We rent flying camera platforms to survey and inspection crews. The units change hands every week, are set up by people with half a day's training, and come back wet and knocked about. We need an electric quadcopter with folding arms and landing skids.

1. Volume: 100 a year.
2. Carry 4 kg under the belly. Our payloads are up to 400 mm tall and 120 mm wide at the top. They bolt up with four M4 screws on a 50 x 100 mm pattern, and plug in with a 3-pin M8 plug (battery voltage, 2 A) and an 8-pin M8 plug (data).
3. Hover for 24 minutes on one charge with a 2 kg camera.
4. Full lift of at least twice the take-off weight with 4 kg aboard, for gusts.
5. Weigh no more than 13 kg ready to fly, without payload.
6. Fold without tools into a case measuring 1,100 x 650 x 700 mm inside. An arm that isn't locked must be plain to see.
7. Take a landing on all four legs at three times the full take-off weight without damage. Our depot must be able to change legs, motors and propellers with hand tools.
8. Change the battery in the field without tools. A battery that isn't fully home must not power the aircraft. It must suit our 12-cell, 44.4 V lithium chargers.
9. Work outdoors in light rain and dust.
10. Keep rotor shake out of the picture with payloads from 1 to 4 kg.
11. Hold heading beside steel bridges, where a compass can't be trusted.
12. No hidden joint may let a rotor go when it fails.
13. The pilot must be able to cut all rotors by radio, and ground crew by hand at the aircraft.

---

**What the aircraft has to bear**

I budget 11.6 kg ready to fly, so 15.6 kg (153 N) with full payload. Each rotor gives 97 N at full power. A landing at three times the weight is 459 N, or 115 N a leg.

**Decisions**

1. **Propellers sized by the battery.** With a 2 kg camera the aircraft weighs 13.6 kg. Four 742 mm propellers need 133^1.5 / √(2 x 1.225 x 1.73) ≈ 750 W of ideal power, and I allow 1,350 W from the pack. Twenty-four minutes take 0.4 x 1,350 = 540 Wh. Twelve 16 Ah cells hold 44.4 x 16 = 710 Wh. Propellers of 610 mm would need 22% more power, about 660 Wh, and leave only 7% in reserve.

2. **An H frame.** The motors stand 840 mm apart across and 860 mm along, which leaves at least 98 mm between neighbouring discs. An X frame on this diagonal, hinged 140 mm from the middle, would put 97 x 0.461 = 45 N m on each fold. The H frame's folds lie 284 mm from the motors and see 27.5 N m. Its side booms also carry two satellite antennas 840 mm apart, which give heading without a compass. It folds wider, but the case has room.

3. **Carbon tubes.** Booms are 35 x 32 mm and beams 20 x 30 x 1.5 mm. Under full thrust a beam sees 97 x 0.293 = 28 N m at its root, about 28 MPa. Aluminium tubes of the same sizes, legs and skids included, would add some 0.7 kg, half of my mass margin.

4. **A fold that stops short of the nose.** Each arm swings inward on a vertical 6 mm pin. At 90° the motor would strike the nose cover, so a toe on the arm stops it at 82°, with about 6 mm to spare. Two squeezed rubber washers hold a folded arm. With blades folded back along the arms, the aircraft is about 960 mm wide, 574 mm long over the skids and 615 mm high.

5. **A lock that shows.** A threaded collar needs no tools either, but a loose one looks like a tight one. I use a lever whose roller climbs a hook on the arm and seats 1° past dead centre. A spring holds a free lever open by 9.8°, which puts its end 11 mm out. A sprung catch is the second stage, and an eccentric pivot pin takes up wear.
   - The joint bears on lands at top and bottom, 17.5 mm from its middle. Full thrust pulls 27.5 / 0.0175 ≈ 1,570 N, shared by hinge pin and hook: about 790 N each.
   - The lock draws with an estimated 250 N. Hook and hinge together hold the lower land shut to 500 x 0.0175 = 8.8 N m. Beyond that the land parts slightly and the pins carry the rest. More draw would make the lever hard to open.

6. **Bonds with a second path.** Beams and arm tubes are bonded into 7075 sockets and also held by sealed blind rivets. If the glue fails, the socket still takes bending and the rivet stops the tube from sliding out. The boom's middle tube is trapped between its tees and needs none. Three M3 screws pinch each motor mount on its tube; a 4 mm dowel through plate, mount and tube keeps it there if the pinch slackens.

7. **Direct-drive motors.** A 95 rpm/V outrunner gives 0.1 N m per amp, so 32 A gives 3.2 N m, the torque wanted at 3,630 rpm and full thrust. Hover with 4 kg needs about 1.3 N m against 2 N m rated. The shaft runs in two 6901 bearings. A head in one piece with it takes the thrust under the lower one, where a washer would hang the rotor on one hidden screw. A 3 mm pin across bell and shaft holds the bell if its fit lets go: full thrust puts 97 / (2 x 7.1) ≈ 7 MPa on it. This makes the motor a special order. The controller sits under the motor plate, which takes its heat.

8. **Legs that break before the frame.** The 16 x 13 mm struts splay by 30°. With 115 N at the skid, a strut sees 115 x 0.246 = 28 N m where it enters the root block, 125 MPa. If one leg takes the whole landing, that becomes 500 MPa, near what such a tube bears. The block's socket then sees about 260 MPa, half the yield of 7075. So a strut is held by one cross screw above and a clamp below, and can be changed.

9. **Battery from above.** Slung below, the pack would take 123 mm of the 451 mm under the payload plate, and a 400 mm payload would no longer fit. It drops between four guides onto ledges, and a sprung bolt catches the rear bulkhead. Tapered pins line up the connector, and signal pins meet in the last 3 mm, so a pack that hangs on its latch stays off. The pins alone could meet before the bolt is in, so the power button's line also runs through a sealed switch in the lid, which closes only with the bolt fully out. Within those 3 mm, that means in the bulkhead's hole. The line is idle in flight, so the switch can't cut power there.

10. **Payload on soft balls.** Four silicone balls give 16 N/mm: √(16,000 / 4) / 2π = 10 Hz with 4 kg, and 19 Hz with 1 kg once the plate's own 0.1 kg is added. The rotors turn at about 35 to 38 Hz. At 19 Hz about half their shake would get through, so this set serves from 2.5 kg up. The depot keeps two softer sets of the same shape: 8 N/mm in all from 1.5 to 2.5 kg, and 4 N/mm below that. The hangers' 20 mm washers can't pass the floor's 16 mm holes, so a torn ball drops nothing.

11. **Leads inside the frame.** Each arm takes a supply pair and a CAN lead through root block, beam, tee and fold. Nylon liners guard the edges, and a loose coil in the arm pays out as it folds. The pilot's switch opens the pack's own switch by a separate line; the button in the tail does the same on the ground, but only while the battery's bolt is fully out.

**How the pieces are made at 100 a year**

- Tees, sleeves, levers and root blocks: 7075, milled and anodised. Tees and levers come in two hands, so that every catch bore opens downward and drains.
- Bulkheads and motor mounts: 6061, milled.
- Floor, shelf and payload plate: 5052 sheet, laser-cut, bent where they need tabs. Side frames: 6061 sheet, cut flat.
- Covers, battery case and guides: PA12, laser-sintered, which needs no tooling for hollow shapes with sideways bosses.
- Blades: glass-filled nylon, moulded round a brass bush. Eight an aircraft make 800 a year, and every blade must match.
- Bought: tubes, motors, controllers, cells, connectors, avionics, dampers.

**Assembly**

1. Screw root blocks to bulkheads and these to the floor; add plug, sockets, payload plate, side frames and guides.
2. Bond beams, booms and tees on a flat jig.
3. Fit struts, skids, foam and antennas.
4. Rivet the beams. Bond and rivet each arm tube to its sleeve, pin the arm to its tee, thread the leads, then fit each lock and set it at its eccentric pin.
5. Fit mounts, controllers, motors and propellers.
6. Fit power board, shelf and covers; drop in the battery.

**Service**

- Leg: loosen the skid clamps and take out one M3 screw.
- Motor: undo the four side screws of its plate, lift it and unplug the leads; the motor's own screws lie under the controller, which comes off first.
- Propeller: four M3 screws.
- Payload balls: lift out the battery, undo four M4 screws and pull the balls up out of the floor with their washers.
- Arm tube: bonded, so it is changed together with its sleeve by pressing out the hinge pin.

**Check against the brief**

1. 100 a year: processes suit it; not costed.
2. Payload: met. 451 mm under the plate; 11 mm from a 120 mm payload to the sockets' flanges; supply fused at 3.15 A.
3. 24 minutes: 76% of the pack by calculation; to be tested.
4. Lift: 388 / 153 = 2.5 on a charged pack. Full speed needs over 38 V, so a low pack is to be tested.
5. Mass: 11.6 kg estimated; to be weighed.
6. Case: met, 960 x 574 x 615 mm. An open lever stands 11 mm out; whether grit can hold one half shut is to be tested.
7. Landing: 125 MPa in the struts by calculation; drop to be tested. One-leg landings may cost a strut. Repairs: met.
8. Battery: change without tools met. Power only when fully home: met at switching on. Short of home the bulkhead holds the bolt back 4.5 mm, less 1 mm of play, and the bolt's switch opens within 3 mm. A pack that is already on stays on until it is lifted 3 mm, as a shaken latch must not end a flight. That misses the brief as written and stays open: I have to ask you whether a running pack may do so; if not, the bolt's switch must also cut a running pack, and a shaken latch could then end a flight. The chargers need a lead with the pack's connector.
9. Rain and dust: to be tested. Two air slots on the nose's top edge are the weak spot.
10. Shake: good at 4 kg, and at 1 kg on the softest balls: √(4,000 / 1.1) / 2π = 9.6 Hz. The worst case is 2.5 kg on the hardest: √(16,000 / 2.6) / 2π = 12.5 Hz, where 1 / ((35 / 12.5)² - 1) ≈ 15% gets through. To be tested. 4 kg would squash the softest balls, so the depot must match them to the payload.
11. Heading: to be tested beside steel.
12. Hidden joints: met in the motor, where the shaft's head is solid and the bell's pin bears full thrust alone, at 7 MPa. The bonds have a second path; strength on rivets alone to be tested. Missed at the fold: the plain hinge pin is kept in by its press fit alone, and if it drops out the arm goes. Before release it needs a head and a clip, which the model doesn't have yet.
13. Stops: by radio provided. By hand missed: reaching for the tail button takes an arm between spinning discs 98 mm apart. Ground crew need a guarded hand-held sender, with its own receiver aboard, that opens the pack's switch from outside the discs, and must try it before each flight. Its radio band, its pairing with one aircraft, the receiver's place and supply, and a guard against a stray signal that cuts power in flight have still to be worked out. Both to be tested.

My main worry is the fold. Hover with 4 kg puts up to 10.9 N m on it, less the pod's own weight, which about uses up the 8.8 N m of preload. Wear there needs an endurance test.

**Not for hire yet: hand stop and hinge pins**

The model below doesn't yet have the receiver for the crew's sender, nor hinge pins with a head and a clip. Both hold up release.

design.py (build123d, millimetres) builds the pieces and their assembly, and ends with product, the parts list, where each made piece names the folder of its shop programs. Its other words: bodies: what moves as one, the first standing still; joins: how the copies of a body hold; joints: a tree, each at 0 in the pose drawn; stops: copies that meet at the end of a range; springs: their two ends; cables: drawn only; order: each copy with the way it comes from, and how far; show: about six seconds of the product at work; carries: the load of its use; yearly: how many are made in a year; spec: the ratings, loads, sizes and flows of such a product; drives: what moves each axis; tools: tool points with their payload; balances: it walks, flies, swims or balances. Part 1 of 4:

FILE: design.py
"""H-frame carbon quadcopter with folding arms and landing skids. The nose points to -y, +x is its left side."""
import functools
import math

from build123d import *


# ---- Airframe
BOOM_X, BOOM_Z, BEAM_Y, MOTOR_Y = 420, 492, 121, 430
BOOM_D, BOOM_WALL = 35, 1.5
BEAM_W, BEAM_H, BEAM_R, BEAM_WALL = 20, 30, 4.5, 1.5
BOND = 0.1  # glue line in the sockets: toughened epoxy on a glass scrim, which keeps the carbon off the metal
RIVET_D, RIVET_HOLE, RIVET_HEAD, RIVET_BULB = 3.2, 3.3, (6.7, 1.3), 4.6  # set wet through each bond that carries a rotor, as its second load path
ROOT_RIVET_X, BRANCH_RIVET_X, SLEEVE_RIVET_Y = 108, -49, 82
BOOM_SOCKET, BEAM_SOCKET = BOOM_D + 2 * BOND, (BEAM_W + 2 * BOND, BEAM_H + 2 * BOND, BEAM_R + BOND)
LEAD_IN, PIN_LEAD_IN = 0.5, 0.8
CABLE_WAY, LINER_WALL, TEE_LINER_L = 16, 1, 8  # bore through root block and tee, and the nylon tube that lines it
CORNERS = {"front left": (1, -1), "front right": (-1, -1), "rear left": (1, 1), "rear right": (-1, 1)}

# ---- Landing gear
SKID_X, SKID_L, LEG_D, LEG_WALL, SPLAY = 374, 574, 16, 1.5, 30
FOAM_D, FOAM_L, FOAM_HOLE, FOAM_END, FOAM_BORE = 30, 135, 13, 4, 15.4
SKID_Z = FOAM_D / 2
SKID_TEE_D, SKID_TEE_L, SKID_TEE_H, STRUT_FOOT = 21, 28, 38, 10
SKID_EAR, SKID_EAR_T, SKID_PINCH_Y, SKID_PINCH_Z = 17.5, 8, -13.7, (15, 32)
SLIT = 1.5

# ---- Root block: x from the aircraft's middle, y and z from the beam's axis
ROOT_IN, ROOT_OUT, ROOT_W, ROOT_H, BEAM_START = 44, 127, 26, 38, 95
COLLAR_T, COLLAR_W, COLLAR_H, COLLAR_R, COLLAR_RAMP, KNEE_R = 12, 34, 44, 7, 5, 5.5
ROOT_BOLTS = [(x, z) for x in (50, 86) for z in (-14, 14)]
ROOT_THREAD = 12
ROOT_WINDOW_X, ROOT_WINDOW = 68, (24, 22, 5.5)  # lightening window
SEAT_Z, SEAT_HALF = -28.5, 11  # slanted face that the strut socket stands on
SEAT_X = SKID_X - (BOOM_Z + SEAT_Z - SKID_Z) * math.tan(math.radians(SPLAY))
SOCKET_D, SOCKET_L, SOCKET_DEEP, SOCKET_BORE = 20, 25, 32, LEG_D + 0.1
LEG_PLUG_D, LEG_PLUG_L, LEG_PLUG_BORE, LEG_SCREW = LEG_D - 2 * (LEG_WALL + BOND), 45, (9, 24), 14  # backs the strut's wall, and takes the screw that holds the leg
STRUT_L = (BOOM_Z + SEAT_Z - SKID_Z) / math.cos(math.radians(SPLAY)) - STRUT_FOOT + SOCKET_DEEP - SOCKET_L

# ---- Fold: x outboard and y toward the motor, from where boom and beam cross
SLEEVE_D, SLEEVE_BORE = 39, 31
TEE_START, TEE_SOCKET, JOINT_Y = -45, 35, 25
BRANCH_X, BRANCH_W, BRANCH_H, BRANCH_DEEP = -58, 24, 34, 36
BLEND = 8.2  # where lugs run into a sleeve
HINGE_X, HINGE_Y, HINGE_R, HINGE_PIN, FOLD = -27, 40, 7, 6, 82
HINGE_BORE = HINGE_PIN - 0.02  # holds the m6 pin by 0.012 to 0.032
FORK_H, FORK_GAP, FORK_FLOOR, TONGUE_H, TONGUE_BLEND = 28, 16.4, 7.5, 14, 4.2
TOE_X, TOE_LAND, TONGUE_END = -11, 2, 52  # where the tongue's toe lands on the fork's floor, its flat, and the tongue's end
BUSH_D, BUSH_L, BUSH_LEAD = 8, 6, 0.6  # once pressed in, each pair is burnished in line to 6.02 for the m6 pin
DRAG_WASHER = (13.5, 6.2, 1.5)  # squeezed by a fifth in the fork, two hold a folded arm with 2.4 N m
JOINT_LAND, JOINT_RELIEF = 12, 0.3  # the sleeve bears on the tee at top and bottom only, midway between hinge and hook
FOLD_LINER = (24, 10, 3)  # bore, length and round of the liners that the leads slide in as the arm folds
ARM_SLEEVE_L, ARM_SOCKET = 66, 46
SLACK_D, SLACK_STEP = 27, 17  # the leads' coil in the arm, and its advance in a quarter turn
WITNESS_Y, WITNESS_L, WITNESS_W = 76, 24, 2  # slot that the glue fills and seals
RAIL_H, RAIL_X, RAIL_START = 18, 30, -36
LEVER_X, PIVOT_Y, ROLLER_Y, PIN_D, ROLLER_D = 26, -24, 36, 4, 6
LEVER_H, LEVER_GAP, LEVER_IN, LEVER_WEB, LEVER_OUT, LEVER_TIP = 24, 18.4, 21.5, 30.6, 33, 42
LEVER_TAIL = [(LEVER_OUT, -21), (50, -40), (47.5, -43), (42, -40), (LEVER_WEB, -40), (LEVER_IN, -29)]
TAIL_RELIEF, TAIL_RELIEF_Y, TAIL_RELIEF_L, TAIL_RELIEF_R = 1.4, -33, 24, 3.2  # under the lever's tail; its floor lands on the rail's end and stops the open lever
LEVER_LIFT, PIN_BORE, ROLLER_BORE, SIGHT_HOLE = 9.8, 4.02, 4.05, 5
HOOK_X, HOOK_RAKE, HOOK_END, HOOK_H, HOOK_ROOT, HOOK_NOSE = 29.5, 3, 56, 17.6, 2.6, 1.2
# The roller climbs the hook's crown, which stretches the lock by HOOK_DRAW, and seats past dead centre with about 250 N
HOOK_CROWN, HOOK_DRAW, OVER_CENTRE = 20, 0.045, 1
# The lever turns on the cam of an eccentric pin. It is turned to take up play and wear and to set the draw, and clamped by its nut
ECCENTRIC, CAM_D, CAM_BORE, JOURNAL_D, JOURNAL_BORE, PIVOT_PIN_L, PIVOT_THREAD, PIVOT_SLOT = 0.25, 4.97, 5, 5.5, 5.53, 30.5, 7, (1, 1)
PIVOT_X = LEVER_X + ECCENTRIC
# The roller's bore and the cam are assembled with waterproof PTFE grease, which is renewed whenever the draw is set; the pin's head and nut stay dry
SPRING_Y, SPRING_FLOOR, SPRING_SEAT, SPRING_HOLE = -11, 19, 1, 6  # the spring holds a freed lever open, clear of the hook
CATCH_Y, CATCH_BORE, CATCH_TOP, CATCH_TIP, CATCH_COLLAR, CATCH_STEM = 0, 5.5, 6, 4, 6, 3
# The catch's land sits in the round of a keyhole under the shut lever. Pushed out, it is kept up by the open lever, whose slot runs on its neck
CATCH_LAND, CATCH_NECK, CATCH_TRAVEL, CATCH_HOLE, CATCH_SLOT, CATCH_BUTTON = 1.3, 2.4, 1.9, 4.6, 3, (9, 1.5)
KEYHOLE_X, KEYHOLE_L, KEYHOLE_SLANT = LEVER_X + 0.15, 6.5, 3.5  # the round takes the land at every setting of the eccentric, and the slot follows the lever's swing
CATCH_L, CATCH_COLLAR_D, CATCH_EDGE = CATCH_TOP + LEVER_GAP / 2 - CATCH_TRAVEL, CATCH_BORE - 0.15, 0.4
CATCH_TIP_L = (LEVER_H - LEVER_GAP) / 2 + CATCH_TRAVEL + 0.2
PIN_HEAD, PIN_CROWN, PIN_SHANK, PIN_L, PIN_TIP, ROLLER_EDGE = (7, 2), 0.8, PIN_D - 0.03, LEVER_H + 2.5, 0.3, 0.3
CLIP_GROOVE, CLIP_T, GROOVE_W, GROOVE_Z = 3.2, 0.6, 0.65, LEVER_H + 0.15  # for a DIN 6799 clip
# Coil springs: wire, outside diameter, active coils, free and fitted length
LEVER_SPRING = (0.7, 5.6, 5, 17, LEVER_WEB + SPRING_SEAT - SPRING_FLOOR)
CATCH_SPRING = (0.45, 4.8, 6, 14, CATCH_TOP + LEVER_GAP / 2 - CATCH_COLLAR)
LATCH_SPRING = (0.6, 5.5, 12, 31, 24)

# ---- Motor pod: y outward, from where the rotor's axis crosses the boom's
POD_L, POD_W, POD_RING, POD_TOP, POD_BORE = 86, 36, 41, 35, 35.1
LUG_W, LUG_L, LUG_PITCH, LUG_Z, KEEL_Z, PINCH_Z, PINCH_SEAT, PINCH_SPOT = 14, 9, 32, -28, -22, -24.5, 6.5, 6
POD_WINDOW_Y, POD_WINDOW = 18, (16, 22, 5.5)
POD_POCKET, POD_FLOOR, POD_SLOT = (31, 78, 4.5), 19.5, (14, 32, 4.5)
PLATE_T, PLUG_L, PLUG_H, POD_SCREW_Y, POD_SCREW_Z = 4, 11, 10, 32.5, 30
PLATE_PLUG, PLUG_THREAD, PLATE_CHAMFER = (POD_POCKET[0] - 0.2, POD_POCKET[1] - 0.2, POD_POCKET[2]), 7, 1
LEAD_Y, LEAD_SLOT = 24, (13, 5)  # way for the phase leads, lined where it passes the plate
PLATE_SLOT = [size + 2 * (LINER_WALL + BOND) for size in LEAD_SLOT]
ESC, ESC_Y, ESC_HOLES, PAD_T = (28, 42, 12), -6.5, [(0, -22), (0, 4)], 0.5
# The controller's sockets: bullets for the phases in its end, bullets for the supply and a keyed one for CAN underneath
PHASE_X, PHASE_DROP, SUPPLY_X, SUPPLY_Y, CAN_Y, ESC_SOCKET = (-4.2, 0, 4.2), 8.5, 3.2, -10, -3.5, 6
SLOT_LINER, SLOT_LINER_Z, LINER_PLAY = (1.2, 1.5), 13.5, 0.3  # wall and flange of the liner in the cable slot, its lower end, and its play
DOWEL_Y, DOWEL_D, DOWEL_L, DOWEL_DEEP, DOWEL_HOLE = 32.5, 4, 20, 8, 4.1  # from the motor plate through mount and tube: it sets the rotor upright and keeps the pod on
DOWEL_BORE, DOWEL_DRILL = DOWEL_D - 0.02, DOWEL_D - 0.2
CAP_D, CAP_T, CAP_BOSS, CAP_R = BOOM_D, 3, (29, 3), 1.2  # no wider than the tube, so that the mount slides off over it
CAP_PLUG, CAP_PLUG_D, CAP_HOLLOW = 8, BOOM_D - 2 * BOOM_WALL - 0.1, 25
MOTOR_D, MOTOR_BASE, MOTOR_SKIRT, MOTOR_RIM, MOTOR_CONE, MOTOR_H, MOTOR_BOSS = 93, 88, 5.5, 31, 37, 42, 28
MOTOR_PCD, PROP_PCD, PROP_PILOT, MOTOR_THREAD, PROP_THREAD = 36, 20, 10, 6, 9.5  # 4 x M4 and 4 x M3
STATOR_D, STACK, STACK_Z, SLOTS, POLES, AIR_GAP, MAGNET_T, MOTOR_HUB = 84, 12, 17, 36, 42, 0.4, 2.2, 29
SHAFT_D, BEARING_D, BEARING_W, BEARING_Z = 12, 24, 6, (4, 25)  # 6901
BELL_PIN, BELL_PIN_Z = (3, 26), 39.5  # across bell and shaft, so that the bell doesn't hang on its fit alone
MOTOR_Z = POD_TOP + PLATE_T

# ---- Propeller
PROP_R, PIVOT_R, PIVOT_D = 371, 24, 5
BLADE_ROOT_W, BLADE_ROOT_T, BLADE_ROOT_L, BLADE_DRAFT, WASHER_D, WASHER_T = 26, 6, 14, 1, 18, 0.5
BLADE_BUSH = 10  # moulded into the eye, on which it spreads a pull of 1.3 kN to 22 MPa
HUB_T, HUB_W, HUB_EAR, HUB_BLOCK = 2.5, 26, 20, 2 * PIVOT_R - BLADE_ROOT_W - 0.2
HUB_GAP, PILOT_BORE, PIVOT_BORE_D = BLADE_ROOT_T + 2 * WASHER_T, PROP_PILOT + 0.05, PIVOT_D + 0.05
# Blade stations: radius, leading edge, trailing edge, pitch angle, thickness, height of the nose.
# Pitch and camber are chosen to lift 3.8 kg for 1.25 N m at 2280 rpm, and 9.9 kg for 3.2 N m at 3630 rpm
BLADE = [(PIVOT_R + BLADE_ROOT_L, BLADE_ROOT_W / 2, -BLADE_ROOT_W / 2, 0, BLADE_ROOT_T, BLADE_ROOT_T), (52, 14, -16, 2.5, 5.6, 4), (70, 15.5, -20.5, 5, 5.2, 2.4),
         (90, 17, -27, 7.5, 4.8, 1.5), (112, 18, -36, 9, 4.5, 1.2), (135, 18, -42, 10, 4.4, 1.2), (165, 17.5, -40, 10, 4.2, 1.1),
         (200, 16, -33, 10, 3.8, 1), (240, 14, -26, 10, 3.3, 1), (280, 11, -21, 9.5, 2.8, 1), (315, 7.5, -18.5, 9, 2.4, 0.9),
         (342, 3, -18, 8.5, 2, 0.9), (360, -4, -18, 8, 1.6, 0.9), (PROP_R, -14, -19, 7, 1.2, 0.9)]
BLADE_CAMBER, BLADE_EDGE, BLADE_HEEL, BLADE_SHOULDER, BLADE_THREAD = 0.065, 0.8, 12.5, 11, 7
PROP_ANGLE = {"front left": 46.5, "front right": 134, "rear left": 137, "rear right": 42.5}

# ---- Antennas
SADDLE_D, SADDLE_L, SADDLE_GAP, SADDLE_EAR, SADDLE_BLEND = 43, 44, 1, 7, 4
SADDLE_SCREWS = [(x, y) for x in (-23.5, 23.5) for y in (-15, 15)]
TOWER_D, TOWER_Z, WHIP_BOSS_D, WHIP_BOSS_Z, JACK_WALL = 23, 37, 19, 30, 3
STUB_D, STUB_L, WHIP_L, SMA_D, SMA_L, SMA_HEX, COAX_HOLE = 20, 36, 94, 6.35, 11, 8, 10  # SMA: 1/4-36
SMA_NUT_T, SMA_NUT_ROOM, SMA_DEEP = 2, 12, 6.6  # the jack's nut lies sunk under the antenna
JACK_SEAT = JACK_WALL + SMA_NUT_T

BAY_X, BAY_Y, FLOOR_Z, FLOOR_T, SIDE_T, BULKHEAD_T, BULKHEAD_TOP = 94.5, 102, 470, 2, 3, 6, 588.5
FRAME_Y = BAY_Y + BULKHEAD_T
EDGE_Y = BAY_Y + BULKHEAD_T / 2
SILL_Z, POST_TOP, JAMB = 512, 576, [(79, 536), (98, 576)]
POST_LAP, SIDE_SCREW_Z, FLOOR_SCREW_X, EDGE_THREAD = 2, (520, 544, 568), (-68, -33, 33, 68), 8
GUIDE_SCREWS = [(91, 502), (93, 542)]
BOARD_HOLES = [(x, z) for x in (-80, 80) for z in (530, 574)]
SHELF_SCREWS = [(x, 518) for x in (-44, 44)]
BOARD_W, BOARD_H, BOARD_T, BOARD_Z, BOARD_LIFT = 170, 54, 2, 552, 6
ARM_PLUG_X, ARM_PLUG_Z, ARM_PLUG_PITCH, TERMINAL_X, TERMINAL_Z, SUPPLY_PLUG, PAYLOAD_PLUG = (10, 30), 533, 7.2, 22, 569, (66, 528.3), (-48, 530)
BOARD_R, BOARD_HOLE = 3, 3.2
TERMINAL_PINS, TERMINAL_HOLE = [(2.54 * (i - 1.5), 2.54 * (j - 1.5)) for i in range(4) for j in range(4)], 1.5  # of a 16-pin press-fit terminal
TAB_X, TAB_Y, TAB_W, TAB_Z, TAB_TOP = 85, -143, 12, 478, 484
SHELF_Z, SHELF_T, SHELF_X, SHELF_FRONT, SHELF_FLANGE = 533, 1.5, 65, -215, (112, 513)
SHELF_TAB_X, SHELF_TAB_Y, SHELF_TAB_Z, SHELF_TAB_END = 62, -207, 523, 517
SHELF_WINDOW_Y, SHELF_WINDOW = -132, (102, 26, 6)
POST_X, POST_Y, POST_L, POST_FLATS, POST_THREAD = 60, -170, 50, 5.5, 9
STANDOFF_THREAD, STUD_L, STUD_UNDERCUT = 4.5, 6, 0.75
CONTROLLER_Y, CONTROLLER, DAMPER = -181, (44, 62, 14), (8, 8)
CONTROLLER_HOLES = [(x, y) for x in (-16, 16) for y in (-24, 24)]
MODULE_X, MODULE_Y, MODULE, MODULE_HOLES = 40, -182, (28, 50, 18), [(0, -19), (0, 19)]
PAYLOAD, PAYLOAD_Z, PAYLOAD_WAIST, PAYLOAD_WINDOW = (96, 166, 3), 451, (34, 58), (36, 130, 10)
PAYLOAD_FEET = [(x, y) for x in (-40, 40) for y in (-75, 75)]
PAYLOAD_HOLES = [(x, y) for x in (-25, 25) for y in (-50, 50)]
# The plate hangs from four hollow balls that stand on the floor, 16 N/mm in all: 10 Hz with 4 kg, under a rotor's 34 to 38 Hz.
# Two softer sets of the same shape, 8 and 4 N/mm in all, serve payloads under 2.5 kg.
# The hangers' washers are wider than the floor's holes, so that a torn ball drops nothing
BALL_D, BALL_H, BALL_WALL, BALL_NECK, BALL_LIP = 24, 14, 2, 16, 1.5
HANGER_L, HANGER_FLATS, HANGER_THREAD, HANGER_WASHER = 30, 7, 10, (20, 4.3, 1.5)
OUTLETS, OUTLET_HOLE = [(-78, 50), (-78, 20)], 10.2  # for the payload's supply and data, clear of a payload 140 wide
# The payload's sockets: M8, A-coded, 3 and 8 pins, to IEC 61076-2-104
SOCKET_SPOTS, SOCKET_PIND, SOCKET_KEYS, SOCKET_KEYW = [(1.472, 0.85), (-1.472, 0.85), (0, -1.7)], 1, [90], 0.9
DATA_PCD, DATA_PIND = 3.6, 0.6
SOCKET_MATE, SOCKET_CORE, SOCKET_ROOM, SOCKET_THREAD, SOCKET_FACE, SOCKET_TAIL, SOCKET_CUP = 8, 5.4, 7, 10, 3, 12, 3
SOCKET_LENGTH, SOCKET_FLANGE, SOCKET_FZ, SOCKET_FT, SOCKET_NUT, SOCKET_NZ, SOCKET_NUTT = 18, 13, 0, 3, 12, -4.5, 2.5
TIE_X, TIE_Y, TIE_TOP, TIE, TIE_SLOT = 22, (-90, 93), 488.6, (1.2, 3.6, (4.6, 6.2, 6.4)), (2.4, 5)  # strap, width and head of a cable tie

# ---- Covers
WALL, SKIN_X, SEAM = 2, 100, 0.4
# Nose stations: y; then half width and height of ridge, top edge, seam, waist and belly edge
NOSE = [(-252, (26, 606), (30, 604), (44, 535), (43.5, 533.5), (43, 532)),
        (-238, (34, 607.5), (38, 606), (57, 554), (56, 538), (54, 527)),
        (-228, (44, 608.5), (48, 607), (66, 560), (64, 536), (60, 520)),
        (-210, (47, 610), (66, 607), (80, 570), (77, 528), (71, 506)),
        (-188, (47, 611), (80, 607), (89, 574), (88, 500), (85, 488)),
        (-160, (47, 611.5), (89, 607), (95, 578), (93, 518), (91, 471)),
        (-154, (47, 611), (89.5, 607), (95.5, 579), (94.5, 524), (91.5, 467.5)),
        (-150, (47, 611), (90, 607), (97, 580), (100, 528), (92, 465)),
        (-136, (47, 610.5), (91, 607), (99, 582), (100, 535), (93, 458)),
        (-120, (47, 610), (92, 607), (100, 585), (100, 539), (93, 458)),
        (-102.5, (47, 609), (92, 606.5), (100, 590), (100, 542), (93, 458))]
RIDGE_STEP, BELLY_END, CHEEK_Y, CHEEK_TOP = 1, -135.5, -70, 584
FACE_Y, FACE_Z, FACE_TILT = -244, 573, 9
WINDOW, WINDOW_T, WINDOW_LEDGE = (47, 49, 1.5), 2, 2.5
VENTS, INLET = [(-20, -170), (20, -170), (10, -138), (20, -219)], ((54, 72), (-219, -213), (602, 612))
# On each side of the nose, in y and z: a sunk gill with its tail, and the crease along the cheek
GILL, GILL_DEEP = [(-162, 574), (-157, 575), (-147, 531), (-172, 507), (-186, 499), (-174, 510), (-153, 530)], 0.8
CREASE, CREASE_W, CREASE_DEEP = ((-147, 540), (-70, 543.5)), 1, 0.5
CAMERA_X, CAMERA_BACK = 29, 16
# Tail levels: z
TAIL = [(468, (97, 147), (89, 153)), (474, (100, 152), (94, 156)), (516, (100, 152), (94, 156)), (529, (100, 135), (88, 151)),
        (584, (100, 133), (88, 150)), (598.5, (93, 130), (52, 140)), (602, (48, 129), (44, 137))]
TAIL_STEP, TAIL_CHEEK_Z, GUTTER = 582, 511.5, (93, 4)  # half width and height of the lip that leads rain from the step to the sides
LOUVRE_X, LOUVRE_Z, LOUVRE_GAP, LOUVRE_T = (2, 36), (559, 565, 571), 3.5, 6  # they fall outward at 45 degrees through a thick panel
TAIL_INLET = (3, (138, 152))  # in the bottom, where they drain the tail too
BUTTON_AT, BUTTON_BOSS = (0, 151.5, 542), (22, 3.5)  # power button
BUTTON_BARREL, BUTTON_HEAD, BUTTON_FACE, BUTTON_TRAVEL, BUTTON_THREAD, BUTTON_DEPTH, BUTTON_TAB = 12, (14, 1.5), (9, 2.8), 1.5, 12, 18, 5
BUTTON_NUT, BUTTON_PANEL = (14, 3), 2

# ---- Battery
CASE_X, CASE_Y, CASE_Z, CASE_TOP, GUIDE_PLAY = 87, 99, 492, 579, 1
CASE_SCREW_Y, CASE_SCREW_Z, CASE_LUG = (-45, 21, 87), 569, 6.5
CASE_LEAD, GUIDE_LEAD = (3, 22), (10, 3, 1.2)  # height and angle of the pack's tapered foot; height of the guides' ramps, their flare across and along
CELL, CELLS, CELL_Y, CELL_TAB, TAB_RISE, LINK_T = (10.5, 178, 74), 12, 6, (6, 4, 20), 18, 1
# Foam on both faces of every cell takes 1 mm of swelling, a tenth, while the tabs keep their pitch
CELL_PAD_T, STACK_END, LINER_T, LINER_TOP, DRAIN = 1.5, 67.5, 1.5, 563, ((0, -93), 3)
CASE_RIBS = [(-82, 510), (-44, 510), (0, 530), (82, LINER_TOP)]  # y, and top on the side of the management board
FUSE, FUSED_LINK = (12.5, 10, 6.8), CELLS // 2 - 1  # two in parallel take the place of the middle link
# Lid ends: y, height of ridge and of top edge
LID, LID_SKIRT, LID_BEVEL = [(-101.5, 606, 605), (116, 601, 598.5)], 96, 15
HANDLE_W, HANDLE_TOP, HANDLE_UNDER = 24, [(-68, 603), (-48, 610), (0, 615), (50, 610), (80, 600)], [(-44, 602), (5, 608), (56, 600)]
DISH_W, DISH = 62, [(-46, 607), (10, 585), (66, 604)]
GAUGE_AT, GAUGE, GAUGE_Z, PACK_VENT, VENT_D, VENT_PATCH = (67, -38), (18, 33, 4), 600.3, (-32, 92), 5, (9, 0.3)
RECESS, RECESS_Y, RECESS_Z = 36, 80, 597
BOLT_Z, BOLT_H, BOLT_W, BOLT_NOSE_W, BOLT_Y, BOLT_TIP, BOLT_TRAVEL, BOLT_RAMP = 578, 13, 22, 15, 72, 106.5, 7, 27
THUMB_W, THUMB_Y, THUMB_TOP, BOLT_BORE, BOLT_SEAT_Y, CHANNEL_WALL, PRINT_PLAY = 12, 87, 602, 12, 60, 2.5, 0.3
# A switch in the channel's wall is pressed only while the bolt is fully out: drawn back 3 mm, the bolt frees the plunger into a notch.
# The notch's start beyond the plunger's middle, its length and its depth
BOLT_SWITCH, SWITCH_Y, SWITCH_PLUNGER, BOLT_NOTCH = (7, 13.3, 5.3), 80, (2, 0.6), (1.5, 7.5, 1.5)
# The pack's connector. Tapered pins catch 3.2 mm each way and draw the plug, which floats 1.5 mm on two bushes, into line before the blades enter.
# The signal pins meet in the last 3 mm, so that a pack which hangs on its latch stays switched off
PLUG_AT, PLUG, PLUG_TOP, PLUG_HOLES, PLUG_EAR, PLUG_FLOAT, PLUG_BUSH = (77, 40), (15, 52), CASE_Z - 1, 33, (6, 5), 1.5, (5, 11, 1.5)
PLUG_BLADE, BLADE_PITCH, SIGNAL_PIN, SIGNAL_PITCH = (2, 14, 15), 24, (1, 6), 2.5
GUIDE_PIN, GUIDE_PIN_Y, GUIDE_TIP, FUNNEL_D, PACK_SOCKET = (5, 22), 23, (1.6, 4), 8, (74, 22)
BMS_AT, BMS = (-44, 535), (12, 84, 48)
BATTERY_LIFT = 110
# Windows of a bulkhead: x, z, width, height and corner radius
BULKHEAD_WINDOWS = [(0, 487, 48, 22, 6), (0, 538, 70, 52, 6), *((s * 62, 552, 38, 32, 6) for s in (1, -1)), *((s * ROOT_WINDOW_X, BOOM_Z, *ROOT_WINDOW) for s in (1, -1)),
                    (0, BOLT_Z, BOLT_NOSE_W + 7, BOLT_H + 1, 3.2)]

CLEAR = {2.5: 2.9, 3: 3.4, 4: 4.5}
SINK = {3: 6.72, 4: 8.96}
TAP_DRILL = {2.5: 2.05, 3: 2.5, 4: 3.3}
INSERT_D, INSERT_L, CLINCH_D, PAYLOAD_CLINCH_D = 4, 5, 4.2, 5.4

LOW = (Align.CENTER, Align.CENTER, Align.MIN)
HIGH = (Align.CENTER, Align.CENTER, Align.MAX)
CUT = Mode.SUBTRACT
SIDES = (1, -1)


# ---------------------------------------------------------------- helpers
def facing(at, normal):
    return Plane(origin=at, z_dir=normal).location


def across(y):
    """Sketch plane for (x, z) sections at y; its normal points to -y."""
    return Plane.XZ.offset(-y)


def span(xs, ys, zs):
    (x0, x1), (y0, y1), (z0, z1) = sorted(xs), sorted(ys), sorted(zs)
    return Solid.make_box(x1 - x0, y1 - y0, z1 - z0, Plane((x0, y0, z0)))


def rod(at, way, d, length):
    return Solid.make_cylinder(d / 2, length, Plane(origin=at, z_dir=way))


def cone(at, way, d):
    """A 90 degree countersink or lead-in, d across at its mouth."""
    return Solid.make_cone(d / 2, 0, d / 2, Plane(origin=at, z_dir=way))


def blind_thread(at, way, d, deep):
    """A tapped hole, with the drilled hole and its point beyond the thread."""
    core, end = TAP_DRILL[d], Vector(at) + Vector(way) * (deep + 1.5)
    return [rod(at, way, d, deep), rod(at, way, core, deep + 1.5), Solid.make_cone(core / 2, 0, 0.18 * core, Plane(origin=end, z_dir=way))]


def outline(points):
    return Wire.make_polygon(points, close=True)


def both_sides(y, half):
    """A section across the fuselage at y, from the (x, z) points of its left half."""
    return outline([(x, y, z) for x, z in half] + [(-x, y, z) for x, z in reversed(half)])


def ruled(wires):
    return Solid.make_loft(wires, ruled=True)


def lugged(d, lugs, radius):
    """Section of a sleeve with lugs (reach along x, height), blended into it."""
    with BuildSketch() as section:
        Circle(d / 2)
        for reach, height in lugs:
            with Locations((reach / 2, 0)):
                Rectangle(abs(reach), height)
        roots = [v for v in section.vertices() if abs(math.hypot(v.X, v.Y) - d / 2) < 1e-4 and abs(v.Y) > 1]
        for size in set(radius):
            signs = [math.copysign(1, lug[0]) for lug, r in zip(lugs, radius) if r == size]
            fillet([v for v in section.vertices() if any((Vector(v) - Vector(r)).length < 1e-4 for r in roots) and math.copysign(1, v.X) in signs], size)
    return section.sketch


def tube(d, wall, length):
    with BuildPart() as piece:
        with BuildSketch():
            Circle(d / 2)
            Circle(d / 2 - wall, mode=CUT)
        extrude(amount=length)
    return piece.part


def on_circle(d, count=4, start=45):
    return [(d / 2 * math.cos(a), d / 2 * math.sin(a)) for a in (math.radians(start + 360 * k / count) for k in range(count))]


# ---------------------------------------------------------------- carbon tubes, ordered cut to length
def make_cross_beam():
    with BuildPart() as beam:
        with BuildSketch(Plane.YZ):
            RectangleRounded(BEAM_W, BEAM_H, BEAM_R)
            RectangleRounded(BEAM_W - 2 * BEAM_WALL, BEAM_H - 2 * BEAM_WALL, BEAM_R - BEAM_WALL, mode=CUT)
        extrude(amount=BOOM_X + BRANCH_X + BRANCH_DEEP - BEAM_START)
        add([rod((x - BEAM_START, -BEAM_W, 0), (0, 1, 0), RIVET_HOLE, 2 * BEAM_W) for x in (ROOT_RIVET_X, BOOM_X + BRANCH_RIVET_X)], mode=CUT)
    return beam.part


def make_boom_middle():
    with BuildPart() as boom:
        with BuildSketch(Plane.XZ):
            Circle(BOOM_D / 2)
            Circle(BOOM_D / 2 - BOOM_WALL, mode=CUT)
        extrude(amount=BEAM_Y + TEE_START + TEE_SOCKET, both=True)
        Cylinder(COAX_HOLE / 2, 2 * BOOM_D, mode=CUT)  # for the antenna leads
    return boom.part


def make_arm_tube():
    with BuildPart() as arm:
        with BuildSketch(across(POD_L / 2)):
            Circle(BOOM_D / 2)
            Circle(BOOM_D / 2 - BOOM_WALL, mode=CUT)
        extrude(amount=MOTOR_Y + POD_L / 2 - (BEAM_Y + JOINT_Y + ARM_SLEEVE_L - ARM_SOCKET))
        with BuildSketch():
            RectangleRounded(*POD_SLOT)  # cables rise into the pod
        extrude(amount=BOOM_D, mode=CUT)
        # Drilled in one jig, so that rivet and dowel clock the pod to the hinge; the glue fills the rivet hole that a corner doesn't use
        add([rod((-BOOM_D, BEAM_Y + SLEEVE_RIVET_Y - MOTOR_Y, 0), (1, 0, 0), RIVET_HOLE, 2 * BOOM_D), rod((0, DOWEL_Y, 0), (0, 0, 1), DOWEL_HOLE, BOOM_D)], mode=CUT)
    return arm.part


def make_strut():
    with BuildPart() as strut:
        add(tube(LEG_D, LEG_WALL, STRUT_L))
        add(rod((0, -LEG_D, STRUT_L - LEG_SCREW), (0, 1, 0), CLEAR[3], 2 * LEG_D), mode=CUT)
    return strut.part


def make_strut_plug():
    with BuildPart() as plug:
        Cylinder(LEG_PLUG_D / 2, LEG_PLUG_L, align=HIGH)
        chamfer(plug.edges().sort_by(Axis.Z)[0], LEAD_IN)
        add([rod((0, 0, -LEG_PLUG_L), (0, 0, 1), *LEG_PLUG_BORE), rod((0, -LEG_D, -LEG_SCREW), (0, 1, 0), 3, 2 * LEG_D)], mode=CUT)
    return plug.part


def make_skid():
    return tube(LEG_D, LEG_WALL, SKID_L - 2 * FOAM_END)


def make_foam_sleeve():
    with BuildPart() as foam:
        Cylinder(FOAM_D / 2, FOAM_L, align=LOW)
        fillet(foam.edges().filter_by(GeomType.CIRCLE), 3.5)
        Cylinder(FOAM_BORE / 2, FOAM_L - FOAM_END, align=LOW, mode=CUT)
        Cylinder(FOAM_HOLE / 2, FOAM_L, align=LOW, mode=CUT)
    return foam.part


def make_skid_tee():
    with BuildPart() as tee:
        Cylinder(SKID_TEE_D / 2 + 0.5, SKID_TEE_L, rotation=(90, 0, 0))
        Cylinder(SKID_TEE_D / 2, SKID_TEE_H, align=LOW)
        with BuildSketch(Plane.YZ) as ear:
            Polygon((0, 5), (0, SKID_TEE_H - 1), (-SKID_EAR, SKID_TEE_H - 1), (-SKID_EAR, 11), (-SKID_TEE_L / 2 + 1, 5), align=None)
            fillet(ear.vertices().group_by(Axis.X)[0], 3)
        extrude(amount=SKID_EAR_T / 2, both=True)
        Cylinder(LEG_D / 2 + 0.05, 2 * SKID_TEE_L, rotation=(90, 0, 0), mode=CUT)
        add([rod((0, 0, STRUT_FOOT), (0, 0, 1), LEG_D + 0.1, SKID_TEE_H), rod((0, 0, 0), (0, 0, 1), LEG_D - 4, SKID_TEE_H),
             cone((0, 0, SKID_TEE_H), (0, 0, -1), LEG_D + 1.2)], mode=CUT)
        add([cone((0, s * SKID_TEE_L / 2, 0), (0, -s, 0), LEG_D + 1.2) for s in SIDES], mode=CUT)
        add(span((-SLIT / 2, SLIT / 2), (-SKID_TEE_L, 0), (0, SKID_TEE_H)), mode=CUT)
        add([rod((-SKID_EAR_T, SKID_PINCH_Y, z), (1, 0, 0), CLEAR[3], 2 * SKID_EAR_T) for z in SKID_PINCH_Z], mode=CUT)
    return tee.part


# ---------------------------------------------------------------- beam root
STRUT_WAY = Vector(math.sin(math.radians(SPLAY)), 0, -math.cos(math.radians(SPLAY)))
SOCKET_MOUTH = Vector(SEAT_X, 0, SEAT_Z) + STRUT_WAY * SOCKET_L
SOCKET_SCREW = SOCKET_MOUTH - STRUT_WAY * (SOCKET_DEEP - LEG_SCREW)
COLLAR_X = ROOT_OUT - COLLAR_T


def root_outline(stub=False):
    """The block from the side; stub adds the stock that the strut socket is cut from."""
    slope, reach = math.tan(math.radians(SPLAY)), Vector(STRUT_WAY.X, STRUT_WAY.Z) * SOCKET_L
    toe = Vector(ROOT_OUT, SEAT_Z + (ROOT_OUT - SEAT_X) * slope)
    heel = Vector(SEAT_X + SEAT_HALF * STRUT_WAY.Z, SEAT_Z - SEAT_HALF * STRUT_WAY.X)
    knee = Vector(heel.X - (-ROOT_H / 2 - heel.Y) * slope, -ROOT_H / 2)
    spur = toe - Vector(0, 2)
    seat = [spur, spur + reach, heel + reach] if stub else [toe, heel]
    with BuildSketch() as side:
        with BuildLine():
            Polyline((COLLAR_X, COLLAR_H / 2), (ROOT_OUT, COLLAR_H / 2), *seat, knee, (ROOT_IN, -ROOT_H / 2), (ROOT_IN, ROOT_H / 2), (COLLAR_X - COLLAR_RAMP, ROOT_H / 2))
            TangentArc((COLLAR_X - COLLAR_RAMP, ROOT_H / 2), (COLLAR_X, COLLAR_H / 2), tangent=(1, 0))
        make_face()
        fillet([side.vertices().sort_by_distance(p)[0] for p in [knee] + [spur] * stub], KNEE_R)
    return side.sketch


def make_root_block():
    with BuildPart() as block:
        extrude(Plane.XZ * root_outline(), amount=COLLAR_W / 2, both=True)
        with BuildSketch(Plane.XZ):
            with Locations((ROOT_WINDOW_X, 0)):
                RectangleRounded(*ROOT_WINDOW)
        extrude(amount=COLLAR_W, both=True, mode=CUT)
        add([span((0, COLLAR_X), (s * ROOT_W / 2, s * COLLAR_W), (-60, 60)) for s in SIDES], mode=CUT)
        with BuildSketch(Plane.YZ.offset(COLLAR_X - COLLAR_RAMP)):  # rounds the collar's shoulders
            Rectangle(2 * COLLAR_W, COLLAR_H, align=(Align.CENTER, Align.MIN))
            RectangleRounded(COLLAR_W, COLLAR_H, COLLAR_R, mode=CUT)
        extrude(amount=2 * COLLAR_T, mode=CUT)
        add(rod((SEAT_X, 0, SEAT_Z), STRUT_WAY, SOCKET_D, SOCKET_L))
        add([rod(SOCKET_MOUTH, -STRUT_WAY, SOCKET_BORE, SOCKET_DEEP), cone(SOCKET_MOUTH, -STRUT_WAY, SOCKET_BORE + LEAD_IN)], mode=CUT)
        add(rod(SOCKET_SCREW - (0, SOCKET_D, 0), (0, 1, 0), CLEAR[3], 2 * SOCKET_D), mode=CUT)
        with BuildSketch(Plane.YZ.offset(BEAM_START)):
            RectangleRounded(*BEAM_SOCKET)
        extrude(amount=ROOT_OUT, mode=CUT)
        chamfer(block.faces().filter_by(Axis.X).sort_by(Axis.X)[-1].inner_wires()[0].edges(), LEAD_IN)
        add([rod((ROOT_IN, 0, 0), (1, 0, 0), CABLE_WAY, BEAM_START - ROOT_IN), rod((ROOT_RIVET_X, -ROOT_W, 0), (0, 1, 0), RIVET_HOLE, 2 * ROOT_W)], mode=CUT)
        for x, z in ROOT_BOLTS:  # tapped from both faces, so that one piece fits all four corners
            add([rod((x, s * ROOT_W / 2, z), (0, -s, 0), 4, ROOT_THREAD) for s in SIDES] + [rod((x, ROOT_W / 2, z), (0, -1, 0), TAP_DRILL[4], ROOT_W)], mode=CUT)
    return block.part


# ---------------------------------------------------------------- fold
FORK_OUT, FORK_IN, STOP_OUT = HINGE_X - HINGE_R, HINGE_X + HINGE_R, HINGE_X + TOE_X - 0.5
# The tee along the boom: from y, to y, and its lugs there
TEE_LAYERS = [(TEE_START, RAIL_START, []), (RAIL_START, -BRANCH_W / 2, [(RAIL_X, RAIL_H)]),
              (-BRANCH_W / 2, BRANCH_W / 2, [(RAIL_X, RAIL_H), (BRANCH_X, BRANCH_H)]), (BRANCH_W / 2, JOINT_Y, [(RAIL_X, RAIL_H), (STOP_OUT, FORK_H)])]


def fork_outline():
    with BuildSketch() as plan:
        with Locations((HINGE_X, (JOINT_Y + HINGE_Y) / 2)):
            Rectangle(2 * HINGE_R, HINGE_Y - JOINT_Y)
        with Locations((HINGE_X, HINGE_Y)):
            Circle(HINGE_R)
    return plan.sketch


def make_boom_tee():
    with BuildPart() as tee:
        for start, end, lugs in TEE_LAYERS:
            extrude(across(end) * lugged(SLEEVE_D, lugs, [BLEND] * len(lugs)), amount=end - start, dir=(0, -1, 0))
        extrude(fork_outline(), amount=FORK_H / 2, both=True)
        add(span((STOP_OUT, FORK_IN), (JOINT_Y, HINGE_Y - FORK_FLOOR), (-FORK_H / 2, FORK_H / 2)))
        add([span((FORK_OUT - 1, FORK_IN + 1), (HINGE_Y - FORK_FLOOR, HINGE_Y + 10), (-FORK_GAP / 2, FORK_GAP / 2)),
             rod((HINGE_X, HINGE_Y, -FORK_H), (0, 0, 1), HINGE_BORE, 2 * FORK_H)], mode=CUT)
        add([rod((0, TEE_START, 0), (0, 1, 0), SLEEVE_BORE, JOINT_Y - TEE_START), rod((0, TEE_START, 0), (0, 1, 0), BOOM_SOCKET, TEE_SOCKET),
             cone((0, TEE_START, 0), (0, 1, 0), BOOM_SOCKET + LEAD_IN), cone((0, JOINT_Y, 0), (0, -1, 0), SLEEVE_BORE + 2 * LEAD_IN)], mode=CUT)
        with BuildSketch(Plane.YZ.offset(BRANCH_X)):
            RectangleRounded(*BEAM_SOCKET)
        extrude(amount=BRANCH_DEEP, mode=CUT)
        chamfer(tee.faces().sort_by(Axis.X)[0].inner_wires()[0].edges(), LEAD_IN)
        add([rod((BRANCH_X, 0, 0), (1, 0, 0), CABLE_WAY, -BRANCH_X), rod((LEVER_X, PIVOT_Y, -RAIL_H), (0, 0, 1), CAM_BORE, 2 * RAIL_H),
             rod((LEVER_X, CATCH_Y, CATCH_TOP), (0, 0, -1), CATCH_BORE, RAIL_H), rod((SPRING_FLOOR, SPRING_Y, 0), (1, 0, 0), SPRING_HOLE, RAIL_X),
             cone((HINGE_X, HINGE_Y, -FORK_H / 2), (0, 0, 1), HINGE_PIN + PIN_LEAD_IN), rod((BRANCH_RIVET_X, -BRANCH_W, 0), (0, 1, 0), RIVET_HOLE, 2 * BRANCH_W)], mode=CUT)
    return tee.part


def make_boom_tee_mirrored():  # so that the catch's bore opens downward at every corner
    with BuildPart() as tee:
        add(make_boom_tee())
        mirror(about=Plane.XY, mode=Mode.REPLACE)
    return tee.part


SLEEVE_END, TONGUE_START = JOINT_Y + ARM_SLEEVE_L, HINGE_Y - HINGE_R
HOOK_LUG, TONGUE_LUG = (HOOK_X, HOOK_H), (HINGE_X - 10, TONGUE_H)


def hook_face(x):
    """A point of the hook's crown, whose centre lies on the line from the lever's pivot through the roller at dead centre."""
    reach = ROLLER_Y - PIVOT_Y
    centre = Vector(LEVER_X, PIVOT_Y) + Vector(OVER_CENTRE, reach).normalized() * (reach - ROLLER_D / 2 - HOOK_CROWN + HOOK_DRAW)
    return Vector(x, centre.Y + math.sqrt(HOOK_CROWN ** 2 - (x - centre.X) ** 2))


def sleeve_outline():
    """The arm sleeve from above: the tongue's round with the toe that ends the fold, and the crowned hook."""
    hollow, nose = hook_face(LEVER_X - ROLLER_D / 2), hook_face(HOOK_X)
    hinge, toe, ball = Vector(HINGE_X, HINGE_Y), *(Vector(x, -FORK_FLOOR).rotate(Axis.Z, -FOLD) for x in (TOE_X, TOE_X + TOE_LAND))
    touch = math.atan2(ball.Y, ball.X) + math.acos(HINGE_R / ball.length)
    heel, tip, front, back = hinge + Vector(math.cos(touch), math.sin(touch)) * HINGE_R, hinge + toe, JOINT_Y - 1, SLEEVE_END + 1
    with BuildSketch() as plan:
        with BuildLine():
            Polyline(heel, hinge + ball, tip, (tip.X + TONGUE_END + 1 - tip.Y, TONGUE_END + 1), (-SLEEVE_D / 2 - 1, back), (hollow.X, back), hollow)
            RadiusArc(hollow, nose, HOOK_CROWN)
            Polyline(nose, (HOOK_X - HOOK_RAKE, front), (-SLEEVE_D / 2 - 1, front), (-SLEEVE_D / 2 - 1, TONGUE_START - 2), (HINGE_X + 2, TONGUE_START), (HINGE_X, TONGUE_START))
            RadiusArc((HINGE_X, TONGUE_START), heel, HINGE_R)
        make_face()
        fillet(plan.vertices().sort_by_distance(hollow)[0], HOOK_ROOT)
        fillet(plan.vertices().sort_by_distance(nose)[0], HOOK_NOSE)
    return plan.sketch


def make_arm_sleeve():
    with BuildPart() as sleeve:
        add(rod((0, JOINT_Y, 0), (0, 1, 0), SLEEVE_D, ARM_SLEEVE_L))
        chamfer(sleeve.edges().sort_by(Axis.Y)[-1], LEAD_IN)
        extrude(across(HOOK_END) * lugged(SLEEVE_D, [HOOK_LUG], [BLEND]), amount=HOOK_END - JOINT_Y, dir=(0, -1, 0))
        extrude(across(TONGUE_END) * lugged(SLEEVE_D, [TONGUE_LUG], [TONGUE_BLEND]), amount=TONGUE_END - TONGUE_START, dir=(0, -1, 0))
        extrude(sleeve_outline(), amount=SLEEVE_D, both=True, mode=Mode.INTERSECT)
        add([rod((0, JOINT_Y, 0), (0, 1, 0), SLEEVE_BORE, ARM_SLEEVE_L), rod((0, SLEEVE_END, 0), (0, -1, 0), BOOM_SOCKET, ARM_SOCKET),
             cone((0, SLEEVE_END, 0), (0, -1, 0), BOOM_SOCKET + LEAD_IN), cone((0, JOINT_Y, 0), (0, 1, 0), SLEEVE_BORE + 2 * LEAD_IN),
             rod((HINGE_X, HINGE_Y, -TONGUE_H), (0, 0, 1), BUSH_D, 2 * TONGUE_H), cone((HINGE_X, HINGE_Y, TONGUE_H / 2), (0, 0, -1), BUSH_D + PIN_LEAD_IN),
             rod((0, SLEEVE_RIVET_Y, 0), (-1, 0, 0), RIVET_HOLE, SLEEVE_D)], mode=CUT)
        add([span((s * JOINT_LAND / 2, s * SLEEVE_D), (JOINT_Y, JOINT_Y + JOINT_RELIEF), (-SLEEVE_D, SLEEVE_D)) for s in SIDES], mode=CUT)
        with BuildSketch(Plane.YZ):
            with Locations((WITNESS_Y, 0)):
                SlotOverall(WITNESS_L, WITNESS_W)
        extrude(amount=SLEEVE_D, mode=CUT)
    return sleeve.part


def lever_outline():
    with BuildSketch() as plan:
        Polygon(*reversed([(LEVER_IN, LEVER_TIP), (LEVER_OUT, LEVER_TIP), *LEVER_TAIL]), align=None)
        fillet(plan.vertices().group_by(Axis.Y)[-1], 3.5)
        fillet([plan.vertices().sort_by_distance((*LEVER_TAIL[k], 0))[0] for k in (0, 3)], 8)
        fillet([plan.vertices().sort_by_distance((*LEVER_TAIL[k], 0))[0] for k in (1, 2)], 1.2)
    return plan.sketch


def tail_relief():
    with BuildSketch() as relief:
        with Locations((TAIL_RELIEF_Y, 0)):
            RectangleRounded(TAIL_RELIEF_L, LEVER_GAP, TAIL_RELIEF_R)
    return relief.sketch


KEYHOLE = Location((KEYHOLE_X, CATCH_Y, 0), (0, 0, KEYHOLE_SLANT))

def make_lock_lever():
    with BuildPart() as lever:
        extrude(lever_outline(), amount=LEVER_H / 2, both=True)
        with Locations((PIVOT_X, PIVOT_Y), (LEVER_X, ROLLER_Y)):
            Cylinder(PIN_BORE / 2, LEVER_H, mode=CUT)
        add([span((0, LEVER_WEB), (-60, 60), (-LEVER_GAP / 2, LEVER_GAP / 2)), rod((PIVOT_X, PIVOT_Y, 0), (0, 0, 1), JOURNAL_BORE, LEVER_H)], mode=CUT)
        add([rod((LEVER_WEB, SPRING_Y, 0), (1, 0, 0), SPRING_HOLE, SPRING_SEAT), rod((LEVER_WEB, ROLLER_Y, 0), (1, 0, 0), SIGHT_HOLE, LEVER_H)], mode=CUT)
        extrude(Plane.YZ.offset(LEVER_WEB) * tail_relief(), amount=TAIL_RELIEF, mode=CUT)
        with BuildSketch(KEYHOLE):
            Circle(CATCH_HOLE / 2)
            Rectangle(KEYHOLE_L, CATCH_SLOT, align=(Align.MAX, Align.CENTER))
        extrude(amount=-LEVER_H, mode=CUT)
    return lever.part


def make_lock_lever_mirrored():
    with BuildPart() as lever:
        add(make_lock_lever())
        mirror(about=Plane.XY, mode=Mode.REPLACE)
    return lever.part


CHEEK_T, HEAD_LIFT = (LEVER_H - LEVER_GAP) / 2, 0.1
CAM_START, CAM_END = -HEAD_LIFT - CHEEK_T, -HEAD_LIFT - CHEEK_T - LEVER_GAP


def make_eccentric_pin():
    with BuildPart() as pin:
        Cylinder(PIN_HEAD[0] / 2, PIN_HEAD[1], align=LOW)
        Cylinder(JOURNAL_D / 2, -CAM_START, align=HIGH)
        Cylinder(PIN_D / 2, PIVOT_PIN_L, align=HIGH)
        chamfer(pin.edges().filter_by(GeomType.CIRCLE).sort_by(Axis.Z)[-1], PIN_CROWN)
        chamfer(pin.edges().filter_by(GeomType.CIRCLE).sort_by(Axis.Z)[0], LEAD_IN)
        add(rod((-ECCENTRIC, 0, CAM_START), (0, 0, -1), CAM_D, LEVER_GAP))
        with Locations((0, 0, PIN_HEAD[1])):
            Box(PIN_HEAD[0], *PIVOT_SLOT, align=HIGH, mode=CUT)
    return pin.part


def make_lever_pin():
    with BuildPart() as pin:
        Cylinder(PIN_HEAD[0] / 2, PIN_HEAD[1], align=LOW)
        Cylinder(PIN_SHANK / 2, PIN_L, align=HIGH)
        chamfer(pin.edges().filter_by(GeomType.CIRCLE).sort_by(Axis.Z)[-1], PIN_CROWN)
        chamfer(pin.edges().filter_by(GeomType.CIRCLE).sort_by(Axis.Z)[0], PIN_TIP)
        with BuildSketch(Plane.XY.offset(-GROOVE_Z)):
            Circle(PIN_D)
            Circle(CLIP_GROOVE / 2, mode=CUT)
        extrude(amount=-GROOVE_W, mode=CUT)
    return pin.part


def make_lock_roller():
    with BuildPart() as roller:
        Cylinder(ROLLER_D / 2, RAIL_H)
        Cylinder(ROLLER_BORE / 2, RAIL_H, mode=CUT)
        chamfer(roller.edges().filter_by(GeomType.CIRCLE).group_by(SortBy.RADIUS)[-1], ROLLER_EDGE)
    return roller.part


def make_catch_pin():
    with BuildPart() as pin:
        add(rod((0, 0, -CATCH_TIP_L), (0, 0, -1), *CATCH_BUTTON))
        Cylinder(CATCH_NECK / 2, CATCH_TIP_L, align=HIGH)
        Cylinder(CATCH_TIP / 2, CATCH_LAND, align=HIGH)
        Cylinder(CATCH_COLLAR_D / 2, CATCH_COLLAR, align=LOW)
        Cylinder(CATCH_STEM / 2, CATCH_L, align=LOW)
        rims = pin.edges().filter_by(GeomType.CIRCLE).sort_by(Axis.Z)
        chamfer([rims[0], rims[-1]], CATCH_EDGE)
    return pin.part


def make_drag_washer():
    outer, bore, thick = DRAG_WASHER
    return tube(outer, (outer - bore) / 2, thick)


def make_fold_liner():
    bore, length, radius = FOLD_LINER
    with BuildPart() as liner:
        Cylinder(SLEEVE_BORE / 2 - BOND, length, align=LOW)
        Cylinder(bore / 2, length, align=LOW, mode=CUT)
        fillet(liner.edges().filter_by(GeomType.CIRCLE).group_by(SortBy.RADIUS)[0], radius)
    return liner.part


def coil(wire, outer, coils, free, fitted):
    return tube(outer, wire, fitted)


def make_lever_spring():
    return coil(*LEVER_SPRING)


def make_catch_spring():
    return coil(*CATCH_SPRING)


def make_latch_spring():
    return coil(*LATCH_SPRING)


# ---------------------------------------------------------------- motor pod
LUGS_Y = (-LUG_PITCH, 0, LUG_PITCH)


def mount_outline():
    with BuildSketch() as section:
        Circle(POD_RING / 2)
        Rectangle(POD_W, POD_TOP, align=(Align.CENTER, Align.MIN))
        Rectangle(LUG_W, -LUG_Z, align=(Align.CENTER, Align.MAX))
        fillet([v for v in section.vertices() if abs(math.hypot(v.X, v.Y) - POD_RING / 2) < 1e-4 and abs(v.Y) > 1], BLEND)
        fillet(section.vertices().group_by(Axis.Y)[0], 1.5)
    return section.sketch


def make_motor_mount():
    with BuildPart() as mount:
        extrude(Plane.XZ * mount_outline(), amount=POD_L / 2, both=True)
        Cylinder(POD_BORE / 2, POD_L, rotation=(90, 0, 0), mode=CUT)
        add([cone((0, s * POD_L / 2, 0), (0, -s, 0), POD_BORE + 2 * LEAD_IN) for s in SIDES], mode=CUT)
        ends = [-POD_L, *(y + s * LUG_L / 2 for y in LUGS_Y for s in (-1, 1)), POD_L]
        add([span((-POD_W, POD_W), ys, (LUG_Z - 1, KEEL_Z)) for ys in zip(ends[::2], ends[1::2])], mode=CUT)
        add(span((-SLIT / 2, SLIT / 2), (-POD_L, POD_L), (LUG_Z - 1, 0)), mode=CUT)
        with BuildSketch(Plane.YZ):
            with Locations(*[(s * POD_WINDOW_Y, 0) for s in SIDES]):
                RectangleRounded(*POD_WINDOW)
        extrude(amount=POD_RING, both=True, mode=CUT)
        with BuildSketch(Plane.XY.offset(POD_FLOOR)):
            RectangleRounded(*POD_POCKET)
        extrude(amount=POD_TOP, mode=CUT)
        chamfer(mount.faces().sort_by(Axis.Z)[-1].inner_wires()[0].edges(), LEAD_IN)
        with BuildSketch():
            RectangleRounded(*POD_SLOT)
        extrude(amount=POD_TOP, mode=CUT)
        for y in LUGS_Y:
            add([rod((0, y, PINCH_Z), (1, 0, 0), CLEAR[3], LUG_W), rod((0, y, PINCH_Z), (-1, 0, 0), 3, LUG_W), rod((PINCH_SEAT, y, PINCH_Z), (1, 0, 0), PINCH_SPOT, LUG_W)], mode=CUT)
        add([rod((-POD_W, s * POD_SCREW_Y, POD_SCREW_Z), (1, 0, 0), CLEAR[3], 2 * POD_W) for s in SIDES], mode=CUT)
        add(rod((0, DOWEL_Y, 0), (0, 0, 1), DOWEL_HOLE, POD_TOP), mode=CUT)
    return mount.part


def make_motor_plate():
    width, length, radius = PLATE_PLUG
    with BuildPart() as plate:
        Box(POD_W, POD_L, PLATE_T, align=LOW)
        chamfer(plate.edges().group_by(Axis.Z)[-1], PLATE_CHAMFER)
        with BuildSketch():
            RectangleRounded(width, length, radius)
            Rectangle(POD_W, length - 2 * PLUG_L, mode=CUT)
        extrude(amount=-PLUG_H)
        with BuildSketch():
            with Locations((0, LEAD_Y)):
                SlotOverall(*PLATE_SLOT)
        extrude(amount=PLATE_T, mode=CUT)
        for x, y in on_circle(MOTOR_PCD):
            add([rod((x, y, 0), (0, 0, 1), CLEAR[4], PLATE_T), cone((x, y, 0), (0, 0, 1), SINK[4])], mode=CUT)
        add([rod((x, y, 0), (0, 0, 1), 2.5, PLATE_T) for x, y in ESC_HOLES], mode=CUT)
        dowel = (0, DOWEL_Y, -PLUG_H)
        add([rod(dowel, (0, 0, 1), DOWEL_BORE, DOWEL_DEEP), rod(dowel, (0, 0, 1), DOWEL_DRILL, PLUG_H + PLATE_T), cone(dowel, (0, 0, 1), DOWEL_D + PIN_LEAD_IN)], mode=CUT)
        for s in SIDES:
            for t in SIDES:
                add(blind_thread((s * width / 2, t * POD_SCREW_Y, POD_SCREW_Z - POD_TOP), (-s, 0, 0), 3, PLUG_THREAD), mode=CUT)
    return plate.part


def make_pod_cap():
    plug, hollow, boss, top = CAP_PLUG_D / 2, CAP_HOLLOW / 2, CAP_BOSS[0] / 2, CAP_T + CAP_BOSS[1]
    with BuildPart() as cap:
        with BuildSketch(Plane.XZ) as section:
            Polygon((0, CAP_T), (hollow, CAP_T), (hollow, -CAP_PLUG), (plug - LEAD_IN, -CAP_PLUG), (plug, LEAD_IN - CAP_PLUG), (plug, 0), (CAP_D / 2, 0),
                    (CAP_D / 2, CAP_T), (boss, CAP_T), (boss, top), (0, top), align=None)
            fillet([section.vertices().sort_by_distance(p)[0] for p in ((CAP_D / 2, CAP_T, 0), (boss, top, 0))], CAP_R)
        revolve(axis=Axis.Z)
    return cap.part


def make_slot_liner():
    (width, length, radius), (wall, flange) = POD_SLOT, SLOT_LINER
    with BuildPart() as liner:
        with BuildSketch():
            RectangleRounded(width + 2 * flange, length + 2 * flange, radius + flange)
        extrude(amount=POD_TOP - PAD_T - ESC[2] - POD_FLOOR - LINER_PLAY)  # the speed controller keeps it in
        with BuildSketch():
            RectangleRounded(width - LINER_PLAY, length - LINER_PLAY, radius)
        extrude(amount=SLOT_LINER_Z - POD_FLOOR)
        with BuildSketch():
            RectangleRounded(width - LINER_PLAY - 2 * wall, length - LINER_PLAY - 2 * wall, radius - wall)
        extrude(amount=POD_TOP, both=True, mode=CUT)
        fillet([edge for k in (0, -1) for edge in liner.faces().sort_by(Axis.Z)[k].inner_wires()[0].edges()], wall / 2)
    return liner.part


def make_lead_liner():
    with BuildPart() as liner:
        with BuildSketch():
            SlotOverall(*[size + 2 * LINER_WALL for size in LEAD_SLOT])
            SlotOverall(*LEAD_SLOT, mode=CUT)
        extrude(amount=-PLATE_T - LINER_WALL)
    return liner.part


def make_speed_controller():
    with BuildPart() as esc:
        with BuildSketch():
            with Locations((0, ESC_Y)):
                RectangleRounded(ESC[0], ESC[1], 2)
            with Locations(*ESC_HOLES):
                Circle(CLEAR[2.5] / 2, mode=CUT)
        extrude(amount=-ESC[2])
        add([rod((x, ESC_Y + ESC[1] / 2, -PHASE_DROP), (0, -1, 0), 3, ESC_SOCKET) for x in PHASE_X], mode=CUT)
        add([rod((s * SUPPLY_X, SUPPLY_Y, -ESC[2]), (0, 0, 1), 4.5, ESC_SOCKET) for s in SIDES], mode=CUT)
        add(span((-3, 3), (CAN_Y - 2, CAN_Y + 2), (-ESC[2], ESC_SOCKET - ESC[2])), mode=CUT)
    return esc.part


def make_thermal_pad():
    with BuildPart() as pad:
        with BuildSketch():
            with Locations((0, ESC_Y)):
                Rectangle(ESC[0] - 2, ESC[1] - 2)
            with Locations(*ESC_HOLES):
                Circle(CLEAR[3] / 2, mode=CUT)
        extrude(amount=-PAD_T)
    return pad.part


# The motor is bought as one unit
def make_motor_base():
    with BuildPart() as base:
        with BuildSketch():
            Circle(MOTOR_BASE / 2)
            with PolarLocations(32.5, 6):
                RectangleRounded(15, 22, 5, mode=CUT)
        extrude(amount=MOTOR_SKIRT - 1)
        Cylinder(MOTOR_PCD / 2 + 3.4, MOTOR_THREAD + 1, align=LOW)
        Cylinder(MOTOR_HUB / 2, BEARING_Z[1] + BEARING_W, align=LOW)
        add([rod((0, 0, 0), (0, 0, 1), BEARING_D - 3, MOTOR_H), rod((0, 0, 0), (0, 0, 1), BEARING_D, BEARING_Z[0] + BEARING_W),
             rod((0, 0, BEARING_Z[1]), (0, 0, 1), BEARING_D, BEARING_W)], mode=CUT)
        add([rod((x, y, 0), (0, 0, 1), 4, MOTOR_THREAD) for x, y in on_circle(MOTOR_PCD)], mode=CUT)
        with BuildSketch():
            with Locations((0, LEAD_Y)):
                SlotOverall(*LEAD_SLOT)
        extrude(amount=MOTOR_THREAD + 1, mode=CUT)
    return base.part
